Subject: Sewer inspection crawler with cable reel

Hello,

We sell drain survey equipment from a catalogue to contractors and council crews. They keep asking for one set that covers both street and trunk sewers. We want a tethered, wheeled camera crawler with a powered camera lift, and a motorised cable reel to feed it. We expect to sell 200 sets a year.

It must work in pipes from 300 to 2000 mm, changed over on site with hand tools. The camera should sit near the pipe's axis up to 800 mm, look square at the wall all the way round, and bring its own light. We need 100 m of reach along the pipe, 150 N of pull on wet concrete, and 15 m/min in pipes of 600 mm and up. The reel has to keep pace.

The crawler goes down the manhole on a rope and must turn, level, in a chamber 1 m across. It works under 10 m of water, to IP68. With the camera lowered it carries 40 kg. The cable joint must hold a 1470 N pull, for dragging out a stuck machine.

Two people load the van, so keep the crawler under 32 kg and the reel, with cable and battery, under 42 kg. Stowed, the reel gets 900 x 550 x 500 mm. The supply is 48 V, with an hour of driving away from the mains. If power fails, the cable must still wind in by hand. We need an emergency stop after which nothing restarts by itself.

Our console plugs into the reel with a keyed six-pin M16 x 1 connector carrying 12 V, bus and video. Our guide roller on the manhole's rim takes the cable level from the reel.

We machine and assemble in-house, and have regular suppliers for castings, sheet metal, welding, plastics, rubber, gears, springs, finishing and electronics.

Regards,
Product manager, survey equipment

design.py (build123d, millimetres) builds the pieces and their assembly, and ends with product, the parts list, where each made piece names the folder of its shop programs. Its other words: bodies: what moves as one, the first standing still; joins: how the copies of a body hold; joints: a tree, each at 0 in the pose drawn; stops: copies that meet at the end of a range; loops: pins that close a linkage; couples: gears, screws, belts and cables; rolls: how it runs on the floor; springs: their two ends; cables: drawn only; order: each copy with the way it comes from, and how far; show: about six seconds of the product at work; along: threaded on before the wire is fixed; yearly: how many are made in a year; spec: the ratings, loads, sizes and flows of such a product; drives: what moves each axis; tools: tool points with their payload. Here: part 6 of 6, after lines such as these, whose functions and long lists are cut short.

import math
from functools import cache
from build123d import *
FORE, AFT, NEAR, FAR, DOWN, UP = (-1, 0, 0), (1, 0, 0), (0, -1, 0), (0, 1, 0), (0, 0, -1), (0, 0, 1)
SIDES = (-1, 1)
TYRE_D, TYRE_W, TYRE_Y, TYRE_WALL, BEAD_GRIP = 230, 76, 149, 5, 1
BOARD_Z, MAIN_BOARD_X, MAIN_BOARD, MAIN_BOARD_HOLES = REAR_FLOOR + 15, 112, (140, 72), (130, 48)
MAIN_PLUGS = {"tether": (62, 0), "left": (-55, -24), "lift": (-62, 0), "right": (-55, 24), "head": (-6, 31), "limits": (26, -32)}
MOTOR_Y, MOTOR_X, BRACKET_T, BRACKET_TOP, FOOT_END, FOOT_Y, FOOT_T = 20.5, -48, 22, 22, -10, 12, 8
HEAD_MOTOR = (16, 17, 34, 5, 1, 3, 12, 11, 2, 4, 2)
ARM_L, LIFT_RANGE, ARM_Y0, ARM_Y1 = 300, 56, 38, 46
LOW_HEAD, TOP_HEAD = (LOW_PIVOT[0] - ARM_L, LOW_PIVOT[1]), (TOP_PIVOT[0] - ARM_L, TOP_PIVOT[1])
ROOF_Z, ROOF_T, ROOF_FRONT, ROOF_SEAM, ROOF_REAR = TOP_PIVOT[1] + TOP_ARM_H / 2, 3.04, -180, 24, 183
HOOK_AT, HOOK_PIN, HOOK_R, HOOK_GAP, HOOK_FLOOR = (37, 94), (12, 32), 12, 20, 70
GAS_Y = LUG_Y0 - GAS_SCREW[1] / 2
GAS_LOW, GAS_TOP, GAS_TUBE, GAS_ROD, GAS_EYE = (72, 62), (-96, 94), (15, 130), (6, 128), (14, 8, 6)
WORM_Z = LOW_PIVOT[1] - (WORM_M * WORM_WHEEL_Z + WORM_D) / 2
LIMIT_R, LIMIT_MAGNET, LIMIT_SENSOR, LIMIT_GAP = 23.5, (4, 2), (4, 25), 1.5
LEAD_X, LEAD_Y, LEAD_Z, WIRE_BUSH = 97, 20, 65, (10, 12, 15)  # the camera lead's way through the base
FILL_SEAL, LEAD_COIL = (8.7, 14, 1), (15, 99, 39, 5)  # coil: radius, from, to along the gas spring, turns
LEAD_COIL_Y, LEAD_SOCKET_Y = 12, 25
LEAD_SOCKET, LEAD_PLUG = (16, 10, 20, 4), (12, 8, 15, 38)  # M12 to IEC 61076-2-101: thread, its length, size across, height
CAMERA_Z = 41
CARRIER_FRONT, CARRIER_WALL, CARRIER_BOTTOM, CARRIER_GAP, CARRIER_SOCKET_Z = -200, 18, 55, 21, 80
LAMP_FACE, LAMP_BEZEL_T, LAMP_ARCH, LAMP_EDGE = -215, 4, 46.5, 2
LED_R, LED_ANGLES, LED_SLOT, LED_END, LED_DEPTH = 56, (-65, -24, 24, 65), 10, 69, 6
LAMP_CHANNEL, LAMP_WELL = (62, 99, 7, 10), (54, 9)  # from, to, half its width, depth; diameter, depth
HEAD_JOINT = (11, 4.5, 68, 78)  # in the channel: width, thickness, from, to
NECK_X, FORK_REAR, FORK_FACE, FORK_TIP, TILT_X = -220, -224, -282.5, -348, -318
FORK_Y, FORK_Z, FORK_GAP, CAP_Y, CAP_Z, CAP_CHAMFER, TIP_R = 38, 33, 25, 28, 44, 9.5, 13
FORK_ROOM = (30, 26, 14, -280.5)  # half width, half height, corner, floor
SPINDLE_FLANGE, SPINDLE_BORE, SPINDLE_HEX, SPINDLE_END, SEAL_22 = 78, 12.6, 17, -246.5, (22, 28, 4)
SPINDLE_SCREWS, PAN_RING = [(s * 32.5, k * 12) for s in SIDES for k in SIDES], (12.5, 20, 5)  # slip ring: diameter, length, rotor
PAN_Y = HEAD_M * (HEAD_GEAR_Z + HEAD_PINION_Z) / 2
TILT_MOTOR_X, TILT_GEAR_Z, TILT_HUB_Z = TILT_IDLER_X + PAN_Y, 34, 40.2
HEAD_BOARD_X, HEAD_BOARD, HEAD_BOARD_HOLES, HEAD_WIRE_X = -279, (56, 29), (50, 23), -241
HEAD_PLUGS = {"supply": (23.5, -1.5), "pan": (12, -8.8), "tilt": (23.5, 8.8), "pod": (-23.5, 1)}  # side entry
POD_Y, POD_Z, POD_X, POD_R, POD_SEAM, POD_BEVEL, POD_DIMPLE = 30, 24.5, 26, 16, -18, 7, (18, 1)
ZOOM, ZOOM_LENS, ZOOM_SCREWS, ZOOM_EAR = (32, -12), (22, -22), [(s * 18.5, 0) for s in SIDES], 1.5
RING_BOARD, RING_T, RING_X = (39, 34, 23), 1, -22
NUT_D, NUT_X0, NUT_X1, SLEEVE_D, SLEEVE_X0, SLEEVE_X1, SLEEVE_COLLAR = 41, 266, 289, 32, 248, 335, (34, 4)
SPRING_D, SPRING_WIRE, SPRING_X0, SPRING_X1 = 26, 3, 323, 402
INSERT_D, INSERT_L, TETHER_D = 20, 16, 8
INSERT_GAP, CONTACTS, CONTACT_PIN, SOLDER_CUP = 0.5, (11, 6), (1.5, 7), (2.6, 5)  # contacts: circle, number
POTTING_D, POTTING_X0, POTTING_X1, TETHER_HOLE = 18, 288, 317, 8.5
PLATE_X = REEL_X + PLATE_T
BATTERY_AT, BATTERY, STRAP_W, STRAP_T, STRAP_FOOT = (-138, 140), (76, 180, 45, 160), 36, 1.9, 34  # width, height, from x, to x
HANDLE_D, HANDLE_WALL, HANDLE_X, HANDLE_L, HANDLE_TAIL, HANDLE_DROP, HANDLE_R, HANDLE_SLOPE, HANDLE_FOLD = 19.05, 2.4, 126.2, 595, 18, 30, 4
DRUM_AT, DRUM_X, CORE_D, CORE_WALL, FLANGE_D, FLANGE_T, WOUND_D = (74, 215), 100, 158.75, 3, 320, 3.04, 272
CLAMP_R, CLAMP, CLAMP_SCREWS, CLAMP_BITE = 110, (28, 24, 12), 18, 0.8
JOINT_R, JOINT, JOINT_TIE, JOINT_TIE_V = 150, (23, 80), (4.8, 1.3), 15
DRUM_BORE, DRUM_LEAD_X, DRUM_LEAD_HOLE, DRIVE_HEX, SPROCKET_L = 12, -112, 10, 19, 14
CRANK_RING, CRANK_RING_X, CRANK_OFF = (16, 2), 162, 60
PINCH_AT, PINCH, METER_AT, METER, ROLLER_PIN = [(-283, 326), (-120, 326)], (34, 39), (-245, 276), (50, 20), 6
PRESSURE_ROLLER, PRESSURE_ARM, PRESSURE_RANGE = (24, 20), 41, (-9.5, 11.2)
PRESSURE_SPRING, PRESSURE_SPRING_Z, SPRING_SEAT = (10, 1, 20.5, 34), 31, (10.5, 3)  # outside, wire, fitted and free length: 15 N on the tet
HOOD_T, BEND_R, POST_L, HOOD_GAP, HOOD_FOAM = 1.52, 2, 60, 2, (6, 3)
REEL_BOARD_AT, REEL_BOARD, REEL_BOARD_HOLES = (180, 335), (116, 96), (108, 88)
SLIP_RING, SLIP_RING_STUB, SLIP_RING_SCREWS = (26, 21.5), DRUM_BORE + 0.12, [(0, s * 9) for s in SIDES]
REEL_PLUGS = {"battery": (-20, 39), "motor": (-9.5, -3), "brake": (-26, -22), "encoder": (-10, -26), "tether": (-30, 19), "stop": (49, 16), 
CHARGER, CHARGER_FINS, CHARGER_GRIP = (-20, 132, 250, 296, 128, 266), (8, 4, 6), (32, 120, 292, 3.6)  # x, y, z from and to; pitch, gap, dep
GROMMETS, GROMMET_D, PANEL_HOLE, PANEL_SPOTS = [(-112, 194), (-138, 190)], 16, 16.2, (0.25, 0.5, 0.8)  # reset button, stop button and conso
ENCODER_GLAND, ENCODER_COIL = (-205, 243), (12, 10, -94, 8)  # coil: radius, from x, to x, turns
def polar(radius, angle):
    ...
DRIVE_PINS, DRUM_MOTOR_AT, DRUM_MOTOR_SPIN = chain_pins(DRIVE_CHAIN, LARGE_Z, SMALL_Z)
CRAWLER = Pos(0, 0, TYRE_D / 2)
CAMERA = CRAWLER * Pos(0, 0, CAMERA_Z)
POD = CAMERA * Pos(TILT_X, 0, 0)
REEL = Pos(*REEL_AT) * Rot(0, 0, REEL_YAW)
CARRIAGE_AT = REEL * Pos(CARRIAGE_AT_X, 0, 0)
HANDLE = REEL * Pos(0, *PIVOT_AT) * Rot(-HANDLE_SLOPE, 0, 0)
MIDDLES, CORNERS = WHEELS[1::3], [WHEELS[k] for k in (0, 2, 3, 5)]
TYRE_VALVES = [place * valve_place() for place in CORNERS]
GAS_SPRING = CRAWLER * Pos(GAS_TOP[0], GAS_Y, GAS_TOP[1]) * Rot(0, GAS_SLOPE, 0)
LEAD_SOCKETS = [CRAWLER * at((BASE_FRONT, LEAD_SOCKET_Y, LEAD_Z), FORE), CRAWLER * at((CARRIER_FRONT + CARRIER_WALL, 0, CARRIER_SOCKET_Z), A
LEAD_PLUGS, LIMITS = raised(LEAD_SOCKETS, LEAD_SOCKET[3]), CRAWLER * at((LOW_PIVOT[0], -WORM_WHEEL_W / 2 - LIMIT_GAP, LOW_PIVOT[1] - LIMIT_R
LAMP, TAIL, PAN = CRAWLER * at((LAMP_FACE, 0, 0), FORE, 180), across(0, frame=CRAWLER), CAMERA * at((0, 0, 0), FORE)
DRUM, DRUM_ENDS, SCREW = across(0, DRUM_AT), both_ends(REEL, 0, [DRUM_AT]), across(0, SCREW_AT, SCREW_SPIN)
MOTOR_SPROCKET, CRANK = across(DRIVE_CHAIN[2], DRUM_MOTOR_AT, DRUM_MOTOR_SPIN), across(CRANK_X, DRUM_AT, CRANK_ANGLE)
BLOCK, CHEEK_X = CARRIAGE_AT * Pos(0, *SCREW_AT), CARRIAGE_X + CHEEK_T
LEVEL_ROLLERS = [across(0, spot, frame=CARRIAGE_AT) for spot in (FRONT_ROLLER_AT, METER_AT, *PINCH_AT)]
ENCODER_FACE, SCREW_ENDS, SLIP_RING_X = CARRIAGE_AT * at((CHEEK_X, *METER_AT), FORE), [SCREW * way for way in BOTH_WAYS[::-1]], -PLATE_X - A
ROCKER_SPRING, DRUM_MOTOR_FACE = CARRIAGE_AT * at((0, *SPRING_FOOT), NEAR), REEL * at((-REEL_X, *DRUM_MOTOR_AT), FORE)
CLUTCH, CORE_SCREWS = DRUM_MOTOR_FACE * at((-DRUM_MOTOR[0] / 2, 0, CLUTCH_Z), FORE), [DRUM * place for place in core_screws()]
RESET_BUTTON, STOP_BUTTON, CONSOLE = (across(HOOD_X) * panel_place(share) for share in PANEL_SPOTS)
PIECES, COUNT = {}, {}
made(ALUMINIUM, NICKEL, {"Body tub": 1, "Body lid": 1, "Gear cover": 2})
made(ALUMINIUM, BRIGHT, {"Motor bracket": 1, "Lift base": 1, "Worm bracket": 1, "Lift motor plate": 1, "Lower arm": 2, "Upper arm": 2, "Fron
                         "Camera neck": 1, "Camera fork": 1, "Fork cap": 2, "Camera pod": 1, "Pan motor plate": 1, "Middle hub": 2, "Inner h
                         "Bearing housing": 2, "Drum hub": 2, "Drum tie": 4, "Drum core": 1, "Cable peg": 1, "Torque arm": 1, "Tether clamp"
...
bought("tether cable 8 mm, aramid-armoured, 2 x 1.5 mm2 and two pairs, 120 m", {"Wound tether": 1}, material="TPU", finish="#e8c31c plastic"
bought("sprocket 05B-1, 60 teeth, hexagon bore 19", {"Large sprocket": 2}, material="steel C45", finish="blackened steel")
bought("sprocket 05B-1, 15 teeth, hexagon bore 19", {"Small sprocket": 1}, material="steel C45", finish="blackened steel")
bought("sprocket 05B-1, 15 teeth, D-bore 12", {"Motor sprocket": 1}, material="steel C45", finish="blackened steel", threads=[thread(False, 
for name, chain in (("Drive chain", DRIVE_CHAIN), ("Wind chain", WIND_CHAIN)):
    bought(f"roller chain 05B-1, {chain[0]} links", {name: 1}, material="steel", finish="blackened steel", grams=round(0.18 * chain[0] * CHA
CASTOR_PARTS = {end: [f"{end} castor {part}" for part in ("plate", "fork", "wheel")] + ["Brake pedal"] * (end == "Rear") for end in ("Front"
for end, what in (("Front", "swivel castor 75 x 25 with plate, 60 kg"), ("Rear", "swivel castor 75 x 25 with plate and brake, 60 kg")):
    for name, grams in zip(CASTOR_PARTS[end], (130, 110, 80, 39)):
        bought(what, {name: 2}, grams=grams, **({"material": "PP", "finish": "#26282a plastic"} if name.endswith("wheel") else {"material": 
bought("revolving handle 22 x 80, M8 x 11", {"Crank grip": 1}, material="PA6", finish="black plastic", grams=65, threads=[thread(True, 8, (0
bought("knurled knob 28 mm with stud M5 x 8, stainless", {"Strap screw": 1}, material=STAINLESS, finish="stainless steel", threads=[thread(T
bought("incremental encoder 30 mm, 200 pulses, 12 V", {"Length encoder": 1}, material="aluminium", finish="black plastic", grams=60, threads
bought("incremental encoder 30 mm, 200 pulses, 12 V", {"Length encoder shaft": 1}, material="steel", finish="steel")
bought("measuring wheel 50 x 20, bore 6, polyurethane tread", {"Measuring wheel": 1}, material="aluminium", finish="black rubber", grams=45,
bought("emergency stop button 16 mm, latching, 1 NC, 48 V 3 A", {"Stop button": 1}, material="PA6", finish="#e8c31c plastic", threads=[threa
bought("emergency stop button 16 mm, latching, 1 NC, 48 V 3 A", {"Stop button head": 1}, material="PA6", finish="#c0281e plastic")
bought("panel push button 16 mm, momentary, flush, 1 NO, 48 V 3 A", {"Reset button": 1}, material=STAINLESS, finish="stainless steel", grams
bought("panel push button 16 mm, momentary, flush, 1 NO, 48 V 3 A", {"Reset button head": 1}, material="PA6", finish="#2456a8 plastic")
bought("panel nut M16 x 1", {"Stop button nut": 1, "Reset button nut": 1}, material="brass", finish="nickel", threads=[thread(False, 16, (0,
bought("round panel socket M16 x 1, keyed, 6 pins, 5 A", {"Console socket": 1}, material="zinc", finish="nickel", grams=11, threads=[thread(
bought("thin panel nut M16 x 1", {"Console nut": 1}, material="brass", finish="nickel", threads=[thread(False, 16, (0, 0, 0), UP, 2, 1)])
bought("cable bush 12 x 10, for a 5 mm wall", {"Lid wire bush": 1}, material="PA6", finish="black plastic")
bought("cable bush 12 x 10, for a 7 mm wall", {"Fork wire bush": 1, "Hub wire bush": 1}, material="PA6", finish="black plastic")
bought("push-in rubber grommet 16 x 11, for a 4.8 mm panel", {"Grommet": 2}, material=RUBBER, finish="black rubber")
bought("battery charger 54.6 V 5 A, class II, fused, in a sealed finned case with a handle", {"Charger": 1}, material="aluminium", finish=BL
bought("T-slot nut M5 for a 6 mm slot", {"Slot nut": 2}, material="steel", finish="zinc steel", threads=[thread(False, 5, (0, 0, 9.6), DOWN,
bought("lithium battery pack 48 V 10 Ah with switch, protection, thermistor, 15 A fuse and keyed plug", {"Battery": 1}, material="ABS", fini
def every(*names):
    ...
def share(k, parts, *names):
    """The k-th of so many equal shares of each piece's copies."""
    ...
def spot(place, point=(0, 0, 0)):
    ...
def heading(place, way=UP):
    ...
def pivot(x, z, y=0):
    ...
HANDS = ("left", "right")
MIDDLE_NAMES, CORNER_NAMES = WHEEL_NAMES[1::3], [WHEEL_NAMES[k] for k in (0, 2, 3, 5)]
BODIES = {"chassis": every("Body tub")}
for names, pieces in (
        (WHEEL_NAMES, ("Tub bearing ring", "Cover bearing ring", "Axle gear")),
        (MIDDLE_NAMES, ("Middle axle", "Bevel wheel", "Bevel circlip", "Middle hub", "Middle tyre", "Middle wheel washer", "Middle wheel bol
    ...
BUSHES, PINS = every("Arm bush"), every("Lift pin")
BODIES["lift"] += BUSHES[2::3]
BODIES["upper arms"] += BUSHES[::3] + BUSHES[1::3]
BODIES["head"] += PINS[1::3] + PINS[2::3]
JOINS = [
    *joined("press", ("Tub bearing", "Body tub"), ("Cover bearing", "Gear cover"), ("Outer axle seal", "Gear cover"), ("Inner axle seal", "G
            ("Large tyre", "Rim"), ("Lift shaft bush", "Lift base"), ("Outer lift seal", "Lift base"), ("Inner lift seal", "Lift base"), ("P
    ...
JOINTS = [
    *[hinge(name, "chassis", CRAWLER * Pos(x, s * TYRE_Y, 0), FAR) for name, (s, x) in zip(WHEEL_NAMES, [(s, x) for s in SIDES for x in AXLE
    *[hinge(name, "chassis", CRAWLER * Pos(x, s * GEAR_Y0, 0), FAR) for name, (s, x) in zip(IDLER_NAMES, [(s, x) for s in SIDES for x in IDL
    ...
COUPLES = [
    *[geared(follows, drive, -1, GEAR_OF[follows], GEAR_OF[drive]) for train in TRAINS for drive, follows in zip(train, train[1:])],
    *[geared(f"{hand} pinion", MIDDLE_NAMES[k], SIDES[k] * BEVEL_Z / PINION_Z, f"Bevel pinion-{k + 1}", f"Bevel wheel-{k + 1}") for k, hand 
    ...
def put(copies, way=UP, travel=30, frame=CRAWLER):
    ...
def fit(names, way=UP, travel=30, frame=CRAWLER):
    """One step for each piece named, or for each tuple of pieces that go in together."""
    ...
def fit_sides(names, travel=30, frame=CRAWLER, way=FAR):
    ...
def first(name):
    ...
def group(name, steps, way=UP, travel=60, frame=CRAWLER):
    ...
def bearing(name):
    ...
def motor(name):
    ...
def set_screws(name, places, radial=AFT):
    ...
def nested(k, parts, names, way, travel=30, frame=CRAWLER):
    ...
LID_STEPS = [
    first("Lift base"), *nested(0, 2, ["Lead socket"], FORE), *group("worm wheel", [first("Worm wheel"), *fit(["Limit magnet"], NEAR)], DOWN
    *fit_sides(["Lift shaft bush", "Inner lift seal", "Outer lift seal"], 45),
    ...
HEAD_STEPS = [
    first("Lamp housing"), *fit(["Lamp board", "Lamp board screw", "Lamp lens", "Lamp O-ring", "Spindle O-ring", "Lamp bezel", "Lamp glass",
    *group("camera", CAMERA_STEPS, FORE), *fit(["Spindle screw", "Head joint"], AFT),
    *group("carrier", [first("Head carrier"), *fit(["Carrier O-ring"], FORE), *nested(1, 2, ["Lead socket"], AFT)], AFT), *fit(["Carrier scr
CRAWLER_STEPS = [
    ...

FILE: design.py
    *fit(["Tail O-ring", "Tail socket", "Tail screw"], AFT), *fit(["Socket insert"], AFT, 60), *fit(["Tail key"], DOWN), *group("guard", [first("Guard plate"), *fit(["Guard"], FORE)], FORE), *fit(["Guard screw"], FORE),
    *fit(["Lid O-ring"]), *group("lid", LID_STEPS), *fit(["Lid screw"]), *group("head", HEAD_STEPS, FORE, 100), *set_screws("Lead plug", LEAD_PLUGS, UP),
    *[step for k, s in enumerate(SIDES) for step in group(f"{HANDS[k]} lower arm", [{"put": share(k, 2, "Lower arm")}, put([BUSHES[3 * k + 2]], (0, -s, 0))], (0, s, 0), 12)],
    *fit(["Spring pin"], FAR, 45), *fit_sides(["Spring pin circlip"], 70),
    *[step for k, s in enumerate(SIDES) for step in group(f"{HANDS[k]} upper arm", [{"put": share(k, 2, "Upper arm")}, put(BUSHES[3 * k:3 * k + 2], (0, -s, 0))], UP)],
    *fit(["Roof tie"]), *fit_sides(["Lift pin", "Arm washer", "Arm screw", "Cross pin screw"], 22), *fit(["Front roof", "Rear roof", "Roof screw"]),
    put(["Left bail-1"], NEAR), put(["Right bail-1"], FAR), *fit_sides(["Bail screw"]),
    *[step for k in range(2) for step in group(MIDDLE_NAMES[k], [{"put": share(k, 2, "Middle hub")}, *nested(k, 2, ["Middle tyre"], UP, 40, MIDDLES[k])], UP, 40, MIDDLES[k])], *fit_sides(["Middle wheel washer", "Middle wheel bolt"]),
    *[step for k in range(4) for step in group(f"inner wheel {k + 1}", [{"put": share(k, 4, "Inner hub")}, *nested(k, 4, ["Inner tyre"], UP, 40, CORNERS[k])], UP, 40, CORNERS[k])], *fit_sides(["Hub washer", "Hub bolt", "Hub extender"], 45),
    *[step for k in range(4) for step in group(CORNER_NAMES[k], [
        {"put": share(k, 4, "Rim")}, *nested(k, 4, ["Valve washer"], UP, 12, TYRE_VALVES[k]),
        {"put": share(k, 4, "Tyre valve"), "path": [heading(TYRE_VALVES[k], move) for move in ((0, 0, 9), (0, 45, 0))]}, *nested(k, 4, ["Valve nut"], DOWN, 12, TYRE_VALVES[k]),
        *nested(k, 4, ["Large tyre"], DOWN, 80, CORNERS[k])], UP, 60, CORNERS[k])],
    *fit_sides(["Rim washer", "Rim bolt"], 80),
    *group("tether plug", [first("Tail sleeve"), {"put": every("Tether potting"), "in_place": "poured"}, *fit(["Plug insert", "Plug O-ring"], FORE), *fit(["Tail spring"], AFT)], AFT), *fit(["Tail nut"], AFT, 150)]

DRUM_STEPS = [
    first("Drum shaft"), *fit(["Drum key"], AFT, 10, DRUM),
    *group("drive flange", [first("Drum hub"), *nested(0, 2, ["Drum flange", "Drum hub screw"], FORE, 40, REEL), *fit(["Drum tie"], AFT, 30, REEL), *nested(0, 2, ["Drum tie screw"], FORE, 30, REEL)], FORE, 300, REEL),
    *fit(["Hub wire bush"], FAR, 20, DRUM), *fit(["Tether clamp"], FORE, 30, REEL), *fit(["Clamp screw"], AFT, 30, REEL),
    *fit(["Drum core"], AFT, 300, REEL), *group("crank flange", [{"put": ["Drum hub-2"]}, *nested(1, 2, ["Drum flange", "Drum hub screw"], AFT, 40, REEL)], AFT, 100, REEL), *nested(1, 2, ["Drum tie screw"], AFT, 30, REEL),
    *[put(share(k, 4, "Core screw"), UP, 20, place) for k, place in enumerate(CORE_SCREWS[::2])], {"put": ["Wound tether-1"], "in_place": "wound"}, *fit_sides(["Bearing housing", bearing("Drum bearing")], 70, REEL, AFT)]
CARRIAGE_STEPS = [
    first("Carriage block"), *fit_sides(["Carriage bush"], 30, REEL, AFT), *nested(0, 2, ["Carriage cheek", "Cheek screw"], FORE, 30, REEL), *fit(["Roller table"], NEAR, 80, REEL),
    *fit(["Guide sleeve", "Pinch roller pin", "Pinch roller", "Pressure arm pin"], AFT, 50, REEL),
    *group("pressure arm", [first("Pressure arm"), *fit(["Pressure roller"], UP, 30, REEL), *fit(["Pressure roller pin"], AFT, 45, REEL)], AFT, 50, REEL), *fit(["Pressure spring"], UP, 30, REEL),
    *group("counter", [{"put": ["Carriage cheek-2"]}, *fit([motor("Length encoder")], AFT, 50, REEL), *fit(["Encoder screw", "Measuring wheel"], FORE, 50, REEL), *set_screws("Wheel set screw", LEVEL_ROLLERS[1:])], AFT, 60, REEL),
    *nested(1, 2, ["Cheek screw"], AFT, 30, REEL), *fit_sides(["Table screw"], 30, REEL, AFT), *fit(["Upright roller", "Upright pin", "Front roller"], UP, 60, REEL), *fit(["Front roller pin"], AFT, 100, REEL),
    *group("screw", [first("Reversing screw"), *fit_sides(["Return collar"], 100, REEL, AFT), *fit(["Collar pin"], AFT, 30, SCREW)], AFT, 260, REEL),
    *fit(["Guide rod"], AFT, 260, REEL), *fit(["Pawl", "Pawl cap"], UP, 40, REEL)]
HOOD_STEPS = [
    first("Drive hood"), *fit([("Stop button", "Stop button head")], UP, 40, STOP_BUTTON), *fit(["Stop button nut"], DOWN, 30, STOP_BUTTON),
    *fit([("Reset button", "Reset button head")], UP, 40, RESET_BUTTON), *fit(["Reset button nut"], DOWN, 30, RESET_BUTTON), *fit(["Console socket"], DOWN, 20, CONSOLE), *fit(["Console nut"], UP, 20, CONSOLE),
    *fit(["Hood earth screw"], UP, 20, REEL), *fit(["Hood earth nut"], DOWN, 20, REEL)]
REEL_STEPS = [
    first("Drive side plate"), *nested(0, 2, ["Screw bush", "Handle stop"], AFT, 30, REEL), *fit(["Grommet", "Encoder gland", (*motor("Drum motor"), "Clutch lever"), "Peg screw"], AFT, 40, REEL), *fit(["Drum motor screw", "Cable peg"], FORE, 30, REEL),
    *group("drum", DRUM_STEPS, AFT, 60, REEL), *group("level wind", CARRIAGE_STEPS, AFT, 60, REEL), *fit(["Belly rail", "Top rail", "Front plate"], AFT, 30, REEL),
    *[step for k, (end, parts) in enumerate(CASTOR_PARTS.items()) for step in group(f"{end.lower()} castors", [
        {"put": share(0, 2, *parts)}, *nested(k, 2, ["Castor rail"], UP), put(share(1, 2, *parts), DOWN), *fit(["Slot nut"] * k, AFT, 150, REEL),
        *nested(k, 2, ["Rail washer", "Castor bolt"], UP, 35),
        *[{"put": [copy], "path": [[0, 0, -7], heading(REEL, (60 * SIDES[j // 2 % 2], 0, 0))]} for j, copy in enumerate(share(k, 2, "Castor nut"))]], DOWN, 130)], *fit(["Charger", "Charger screw"], UP, 40, REEL),
    *group("handle", [first("Handle"), *fit_sides(["Handle lug"], 20, REEL, AFT), *fit(["Cable hanger"], UP, 20, HANDLE), *fit(["Pivot rod"], AFT, 300, REEL)], UP, 80, REEL),
    *nested(0, 2, ["Frame screw", "Handle screw", "Front plate screw"], FORE, 30, REEL), put(["Handle stop-2"], AFT, 30, REEL),
    *group("crank side", [first("Crank side plate"), put(["Screw bush-2"], FORE, 30, REEL), *fit(["Battery tray"], FORE, 30, REEL), *fit(["Tray screw", "Earth screw", "Screw cover"], AFT, 30, REEL),
                          *fit(["Tray nut"], FORE, 15, REEL)], AFT, 110, REEL),
    *nested(1, 2, ["Frame screw", "Handle screw", "Front plate screw"], AFT, 30, REEL),
    *fit(["Large sprocket", "Small sprocket", "Sprocket circlip", "Motor sprocket"], FORE, 40, REEL), *set_screws("Sprocket set screw", [MOTOR_SPROCKET]),
    *fit(["Shoe post", "Shoe post washer"], FORE, 40, REEL),
    *[step for k, name in enumerate(("Drive chain", "Wind chain")) for step in ({"put": every(name), "in_place": "opened"}, *nested(k, 2, ["Chain shoe", "Shoe washer", "Shoe screw"], FORE, 40, REEL))],
    *fit(["Reel board post", "Reel board", "Reel board screw", "Hood post", "Torque arm post"], FORE, 30, REEL),
    *fit([("Drum slip ring", "Drum slip ring rotor"), "Torque arm", "Slip ring screw", "Torque arm screw", "Hood gasket"], FORE, 70, REEL),
    *fit(["Tether joint"], NEAR, 25, REEL), {"put": every("Joint tie"), "in_place": "tied"},
    *group("hood", HOOD_STEPS, FORE, 80, REEL), *fit(["Hood screw"], FORE, 20, REEL), *fit(["Battery"], AFT, 150, REEL),
    {"put": every("Battery strap"), "path": [heading(REEL, (0, 5.85, 0)), heading(REEL, (30, 0, 0))]}, *fit(["Strap screw", "Crank O-ring"], AFT, 30, REEL),
    *group("crank", [first("Crank"), *fit(["Crank grip"], AFT, 30, REEL), *fit(["Crank socket", "Grip nut"], FORE, 30, REEL)], AFT, 30, REEL)]


def run(body, frame, *points):
    """Points of a cable on one body: (x, y, z, the way that it runs there)."""
    return [[body, spot(frame, p[:3]), heading(frame, Vector(p[3]).normalized())] for p in points]


def cable(diameter, finish, *runs):
    return {"d": diameter, "finish": finish, "through": sum(runs, [])}


def main_plug(name, way=DOWN):
    return MAIN_BOARD_X + MAIN_PLUGS[name][0], MAIN_PLUGS[name][1], BOARD_Z + 1.6, way


def head_plug(name, way=(-2, 0, 1)):
    return HEAD_BOARD_X + HEAD_PLUGS[name][0], -HEAD_PLUGS[name][1], -FORK_Z - 1.3, way


def reel_plug(name):
    u, v = REEL_PLUGS[name]
    return -PLATE_X - 9.6, REEL_BOARD_AT[0] + u, REEL_BOARD_AT[1] - v, AFT


def under_hood(hole, rise, name, x=-197):
    """Through a hole in the side plate, past both chains, and along the hood to the reel board."""
    (y, z), (_, v, w, _) = hole, reel_plug(name)
    return [(-117, y, z + rise, FORE), (-172, y, z + rise, FORE), (x, y + 22, z + rise + 8, (0, 3, 1)), (x, v - 22, w - 6, (0, 3, 1)), (-172, v, w, AFT), reel_plug(name)]


def into_cap(y, name):
    """From the fork's room down into the lower cap, and flat into its plug."""
    x, v, z, way = head_plug(name)
    return [(HEAD_WIRE_X - 7, y, -22, AFT), (HEAD_WIRE_X, y, -29, DOWN), (HEAD_WIRE_X, y, -32, DOWN), (HEAD_WIRE_X - 6, (y + v) / 2, -37.5, (-6, (v - y) / 2, 0)), (x + 4.5, v, -36.5, (-4, 0, 1)), (x, v, z, way)]


def into_trunnion(y):
    x, v, z, way = head_plug("pod", (-2, 0, -1))
    return [(x, v + y, z, way), (x - 5, v + y, -36.5, way), (TILT_X + 4.5, y, -39.4, FORE), (TILT_X, y, -35, UP)]


def tether_core(angle):
    """From the resin to its solder cup, with its slack in a spiral."""
    start, cups = POTTING_X0, SLEEVE_X0 + INSERT_L + SOLDER_CUP[1]
    spiral = [(*polar(7, angle - turn), x, (*polar(3, angle - turn + 90), -1)) for x, turn in ((start - 7, 190), (cups + 7, 80))]
    return [(*polar(2.3, angle - 270), start, DOWN), *spiral, (*polar(CONTACTS[0] / 2, angle), cups, DOWN)]


def coiled_lead(coil, frame, *bodies):
    """A retractile cord along the frame's x, from underneath to underneath; each half moves with one body."""
    radius, start, end, turns = coil
    quarter = (end - start) / turns / 4
    points = [(start + k * quarter, *polar(radius, 270 - 90 * k), (2 * quarter / math.pi, *polar(radius, 180 - 90 * k))) for k in range(4 * turns + 1)]
    return run(bodies[0], frame, *points[:2 * turns]) + run(bodies[1], frame, *points[2 * turns:])


# Rails. 48 V: battery 10 Ah with its charger, 15 A fuse, to the reel board. Drum and tether have a 7.5 A fuse and a relay each.
# Stop circuit, 12 V: the stop button feeds those two relays and a third, which holds itself and carries the brake's coil. Pressing it cuts drum, tether and brake, which closes by its spring.
# Releasing it starts nothing: the relays stay down until the reset button is pressed. The controller reads their feed, clears its commands when that falls, and waits for new ones.
# Drum: H-bridge for 3 A rated and 4.6 A peak, with a clamp diode; output for the brake (0.2 A), inputs for the motor's encoder and the length encoder. The two encoders match the drum to the crawler, which the controller caps at 16 m/min.
# Tether, through the drum's slip ring and the joint on its flange to the main board: 4.2 A with both drives at their rated torque, 6.9 A at their peak. Its loop of 2.8 ohms then leaves 36 and 29 V, which costs speed and no torque.
# The tether's inner end is clamped to the drum, and the reel board stops with five turns left. The console, which isn't part of the set, plugs in at the hood (12 V, bus and video).
# 12 V, 2 A: step-down converter on the main board, by the plugged lift lead and the pan slip ring to the head board. 12 V on the reel: its own converter, for relays and encoders.
# Lamp: a dimmed constant-current converter on the main board drives its four LEDs in series with 1 A, 11 W and about 1200 lm. Ring: six LEDs at 0.125 A, 2.3 W and about 280 lm, switched by the head board.
# Main board: H-bridges for the left and right drive motors (3 A peak each) and the lift motor (1 A), inputs for their encoders and the lift's limit sensor, pressure and tilt sensors, RS-485 to reel and head.
# The crawler's ground stands up to 9.7 V over the reel's, so the video passes a wideband balun and two blocking capacitors (15 Hz to over 100 MHz), and the RS-485 transceivers bear 15 V either way.
# Head board: H-bridges for pan and tilt (0.5 A each), inputs for their encoders, a tilt sensor that finds the pan's upright, a humidity sensor, feed for the zoom module and the ring board.
LOOM, LEAD, YELLOW = "grey plastic", "black rubber", "#e8c31c plastic"
TETHER_Z, CLAMP_Z, JOINT_Z = PINCH_AT[0][1] - (PINCH[0] + TETHER_D) / 2, -DRUM_X - FLANGE_T - TETHER_D / 2, -DRUM_X - FLANGE_T - JOINT[0] / 2
TETHER_OFF = [middle + reach for middle, reach in zip(DRUM_AT, polar(WOUND_D / 2, 116))]
LEAD_AXIS, HEAD_JOINT_X = GAS_SPRING * Pos(0, LEAD_COIL_Y - GAS_Y, 0), CARRIER_FRONT - LAMP_CHANNEL[3] + HEAD_JOINT[1] / 2
CABLES = [
    cable(TETHER_D, YELLOW, run("reel", CARRIAGE_AT, (0, *TETHER_OFF, (0, -7, -2))),
          run("level wind", CARRIAGE_AT, (0, -108, TETHER_Z + 1.6, (0, -7, -2)), (0, PINCH_AT[1][0], TETHER_Z, NEAR), (0, METER_AT[0], TETHER_Z, NEAR), (0, -365, TETHER_Z, NEAR)),
          run("reel", Pos(), (-440, 190, 385, (5, -1, 3))), run("chassis", Pos(), (180, 150, 600, AFT), (520, 40, 300, DOWN), (SPRING_X1 + 10, 0, TYRE_D / 2, FORE)), run("chassis", CRAWLER, (POTTING_X0, 0, 0, FORE))),
    *[cable(1.3, LOOM, run("chassis", TAIL, *tether_core(45 + k * 360 / CONTACTS[1]))) for k in range(CONTACTS[1])],
    cable(5, LOOM, run("chassis", CRAWLER, (SLEEVE_X0 - INSERT_GAP - INSERT_L, 0, 0, FORE), (194, 0, 0, FORE), main_plug("tether"))),
    *[cable(5, LOOM, run("chassis", CRAWLER, (MOTOR_X - 114, s * MOTOR_Y, 19.7, UP), (-140, s * 27, 37, AFT), (32, s * 27, 37, AFT), (56, s * 26, 12, DOWN), main_plug(hand))) for s, hand in zip(SIDES, HANDS)],
    # The lid's three leads lie in service loops, so they are plugged in while the lid stands beside the tub.
    cable(4, LOOM, run("chassis", CRAWLER, (4, 0, WORM_Z - 17.7, DOWN), (22, -8, -5, AFT), (125, -14, -1, AFT), (138, -1, -1, FAR), (125, 12, -1, FORE), (68, 4, -1, FORE), main_plug("lift"))),
    cable(3, LOOM, run("chassis", CRAWLER, main_plug("head", UP), (121, 35, -5, AFT), (178, 35, -5, AFT), (190, 35, 7, UP), (178, 35, 19, FORE), (106, 35, 19, FORE), (95, 27, 31, (0, -1, 2)),
                       (LEAD_X + 2, LEAD_Y, 48, UP), (LEAD_X + 2, LEAD_Y + 1, LEAD_Z - 10, UP)), run("chassis", LEAD_SOCKETS[0], (-2, 1, -LEAD_SOCKET[1], (0.3, -1, 1.2)))),
    cable(2.5, LOOM, run("chassis", LIMITS, (0, 0, LIMIT_SENSOR[1], UP)), run("chassis", CRAWLER, (148, -39.5, 42, AFT), (178, -37, 30, (2, 0, -1)), (188, -36, 16, DOWN), (176, -35, 4, FORE), (150, -33, 2, FORE), main_plug("limits"))),
    # The camera's lead passes outside the hook post, and its coil lies ahead of the hook's room.
    cable(5, LEAD, run("chassis", LEAD_PLUGS[0], (0, 0, LEAD_PLUG[3], UP)), run("chassis", CRAWLER, (HOOK_AT[0] - HOOK_R - 6, LEAD_SOCKET_Y + 2, LEAD_Z - 3, FORE)),
          coiled_lead(LEAD_COIL, LEAD_AXIS, "chassis", "gas spring tube"), run("gas spring tube", LEAD_AXIS, (22, -16, -15, FORE)),
          run("head", LEAD_PLUGS[1], (0, 0, LEAD_PLUG[3] + 8, DOWN), (0, 0, LEAD_PLUG[3], DOWN))),
    cable(1.5, LOOM, run("head", LEAD_SOCKETS[1], (2, 0, -LEAD_SOCKET[1], DOWN)),
          run("head", CRAWLER, (-197.5, 3, CARRIER_SOCKET_Z + 1, FORE), (-202.5, 4.5, 86.5, UP), (-205, 0.5, 91.5, (-2, -3, 0)), (HEAD_JOINT_X, -3.5, 86.5, DOWN), (HEAD_JOINT_X, -2, HEAD_JOINT[3], DOWN))),
    cable(3, LOOM, run("head", CRAWLER, (HEAD_JOINT_X, -2, HEAD_JOINT[2], DOWN), (-208, 0, CAMERA_Z + 9, DOWN), (-217, 0, CAMERA_Z, FORE), (SPINDLE_END + PAN_RING[1], 0, CAMERA_Z, FORE))),
    cable(1.3, LOOM, run("head", CRAWLER, (HEAD_JOINT_X - 1, 3.5, HEAD_JOINT[2], DOWN), (-205, 0.5, 63.5, (1, -1, 0)), (-201.8, -3.5, 68.5, UP), (-201.8, -3, 88, UP), (LAMP_FACE + LED_DEPTH, 0, 95.5, FORE))),
    cable(1.5, LOOM, run("pan", CAMERA, (SPINDLE_END - 4, 0, 0, FORE), (-256, 0, -5.5, DOWN), (-255, 0, -15, DOWN), *into_cap(0, "supply"))),
    cable(1.5, LOOM, run("pan", CAMERA, (-274, PAN_Y, -7.7, DOWN), (-264, 13, -20, (2, -1, 0)), *into_cap(3, "pan"))),
    cable(1.5, LOOM, run("pan", CAMERA, (TILT_MOTOR_X, -3, FORK_ROOM[1] - HEAD_MOTOR[2], DOWN), (-259, -3, -21, AFT), *into_cap(-3, "tilt"))),
    cable(1.3, LOOM, run("pan", CAMERA, *into_trunnion(1)), run("tilt", POD, (0, 1, -ZOOM[0] / 2, UP))),
    cable(1.3, LOOM, run("pan", CAMERA, *into_trunnion(-1)), run("tilt", POD, (1, -1, -21.3, UP), (-3, -1, -17.3, FORE), (-11, -1, -17, FORE), (RING_X + RING_T, -1, -14.5, FORE))),
    cable(6, LEAD, run("reel", REEL, (BATTERY[2], -122, 210, FORE), *under_hood(GROMMETS[0], 0, "battery", -190))),
    cable(6, LEAD, run("reel", REEL, (-5, DRUM_MOTOR_AT[0] + 30.7, DRUM_MOTOR_AT[1], FAR), (-28, -134, 186, FORE), *under_hood(GROMMETS[1], -2.3, "motor"))),
    cable(4, LEAD, run("reel", REEL, (25, DRUM_MOTOR_AT[0] + 30.7, DRUM_MOTOR_AT[1], FAR), (5, -137, 194, FORE), *under_hood(GROMMETS[1], 3.2, "brake"))),
    # The length encoder's coil has 600 mm of cord for the level wind's stroke, and a gland holds its end.
    cable(4, LEAD, run("level wind", CARRIAGE_AT, (CHEEK_X + 12, METER_AT[0] + 15, METER_AT[1], FAR), (CHEEK_X + 7, ENCODER_GLAND[0] + 13, ENCODER_GLAND[1] + 3, DOWN)),
          coiled_lead(ENCODER_COIL, REEL * Pos(0, *ENCODER_GLAND), "level wind", "reel"), run("reel", REEL, *under_hood(ENCODER_GLAND, 0, "encoder", -190))),
    cable(5, LEAD, run("reel", REEL, (-191, DRUM_AT[0] + SLIP_RING[0] / 2, DRUM_AT[1], FAR), (-186, 122, 290, (0, 1, 4)), (-170, *reel_plug("tether")[1:]), reel_plug("tether"))),
    cable(3, LOOM, run("reel", STOP_BUTTON, (0, 0, -30, DOWN)), run("reel", REEL, (-182, 242, 318, NEAR), (-169, *reel_plug("stop")[1:]), reel_plug("stop"))),
    cable(3, LOOM, run("reel", RESET_BUTTON, (0, 0, -26, DOWN)), run("reel", REEL, (-192, 234, 335, DOWN), (-175, *reel_plug("reset")[1:]), reel_plug("reset"))),
    cable(4, LOOM, run("reel", CONSOLE, (0, 0, -HOOD_T - 7.5, DOWN)), run("reel", REEL, (-186, 240, 285, (0, -3, 1)), (-171, *reel_plug("console")[1:]), reel_plug("console"))),
    cable(5, LEAD, run("reel", REEL, (122, CHARGER[2], 140, NEAR), (122, 195, 120, (0, -3, -2)), (122, 110, 70, NEAR), (122, -55, 70, NEAR), (95, -82, 72, FORE), (40, -85, 85, FORE), (16, -112, 95, NEAR),
                       (BATTERY[2], BATTERY_AT[0], 100, AFT))),
    # Slip ring and tether meet in the joint on the outside of the drive flange, so either is changed with the drum in its frame.
    cable(3, LOOM, run("drum", DRUM, (0, 0, SLIP_RING_X + SLIP_RING[1] + 14, UP), (0, 0, DRUM_LEAD_X - 9, UP), (0, 9, DRUM_LEAD_X, FAR), (0, 24, DRUM_LEAD_X, FAR), (-45, 68, DRUM_LEAD_X, (-3, 1, 0)),
                       (-120, 72, JOINT_Z, (-4, -1, 0)), (-JOINT_R, JOINT[1] / 2, JOINT_Z, NEAR))),
    cable(TETHER_D, YELLOW, run("drum", DRUM, (-JOINT_R, -JOINT[1] / 2, JOINT_Z, NEAR), (-100, -96, CLAMP_Z - 3, (3, -1, 0)), (-CLAMP[1] / 2, -CLAMP_R, CLAMP_Z, AFT), (CLAMP[1] / 2, -CLAMP_R, CLAMP_Z, AFT),
                                (72, -80, CLAMP_Z, (2, 3, 0)), (90, -24, CLAMP_Z, FAR), (88, 2, -DRUM_X - FLANGE_T / 2, (-1, 6, 3)), ((CORE_D + TETHER_D) / 2, 20, TETHER_D / 2 - DRUM_X, (-1, 3, 0))))]

product = {
    "name": "Sewer inspection crawler with cable reel", "yearly": 200, "pieces": PIECES, "bodies": BODIES, "joins": JOINS, "joints": JOINTS, "couples": COUPLES,
    "loops": [{"between": ["upper arms", "head"], "at": spot(pivot(*TOP_HEAD)), "axis": list(FAR)}, {"between": ["gas spring tube", "upper arms"], "at": spot(pivot(*GAS_TOP, GAS_Y)), "axis": list(FAR)}],
    "stops": [{"joint": "lift", "at": LIFT_RANGE, "between": ["Lower arm-1", "Body lid-1"]},
              {"joint": "pressure arm", "at": PRESSURE_RANGE[0], "between": ["Pressure arm-1", "Carriage block-1"]}, {"joint": "pressure arm", "at": PRESSURE_RANGE[1], "between": ["Pressure roller-1", "Measuring wheel-1"]},
              {"joint": "handle", "at": 0, "between": ["Handle lug-1", "Handle stop-1"]}, {"joint": "handle", "at": HANDLE_FOLD, "between": ["Handle-1", "Front plate-1"]}],
    "springs": [{"copy": "Pressure spring-1", "from": ["level wind", spot(ROCKER_SPRING)], "to": ["pressure arm", spot(ROCKER_SPRING, (0, 0, PRESSURE_SPRING[2]))]}],
    "rolls": {"along": list(FORE), "wheels": [[CORNER_NAMES[k], f"Large tyre-{k + 1}"] for k in range(4)]},
    "drives": [*[{"joint": name, "by": share(k, 2, *motor("Drive motor")), "rated": 16.7, "peak": 25.4, "speed": 189} for k, name in enumerate(CORNER_NAMES[1::2])],
               {"joint": "lift", "by": every(*motor("Lift motor")), "rated": 20, "peak": 30, "speed": 6}, {"joint": "pan", "by": every(*motor("Pan motor")), "rated": 1.2, "peak": 1.8, "speed": 40},
               {"joint": "tilt", "by": every(*motor("Tilt motor")), "rated": 1, "peak": 1.6, "speed": 40}, {"joint": "drum", "by": every(*motor("Drum motor")), "rated": 23, "peak": 35, "speed": 210, "brake": True}],
    "tools": [{"on": "Camera pod-1", "at": spot(POD, (-POD_X, 0, 0)), "payload_kg": 0}],
    "cables": CABLES,
    "order": [*CRAWLER_STEPS, *group("reel", REEL_STEPS, UP, 100)],
    "show": [{"move": {"crank.slide": CRANK_OFF}, "seconds": 0.3}, {"light": True, "seconds": 0.2}, {"move": {"roll": 300, "reel": 300, "drum": 130, "crank.turn": -130}, "seconds": 1.5}, {"move": {"lift": 50}, "seconds": 1.2},
             {"move": {"pan": 90, "tilt": 80}, "seconds": 1}, {"move": {"pan": 270, "tilt": -60}, "seconds": 1},
             {"move": {"pan": 360, "tilt": 0, "lift": 0, "roll": 0, "reel": 0, "drum": 0, "crank.turn": 0}, "seconds": 1.4}, {"move": {"crank.slide": 0}, "seconds": 0.3}],
    "spec": {"grams": 59000, "volts": 48, "ip": 68,  # the mass is an estimate: 24 kg of crawler and 35 kg of reel with its tether and battery
             "loads": [{"on": "Tail sleeve-1", "newtons": 1470, "way": list(AFT), "at": spot(TAIL, (0, 0, SPRING_X0))},  # the tether's rated pull
                       {"on": "Front roof-1", "newtons": 400, "way": list(DOWN), "at": spot(CRAWLER, ((ROOF_FRONT + ROOF_SEAM) / 2, 0, ROOF_Z + ROOF_T))}]},  # the rated 40 kg, with the lift folded onto its buffers
}
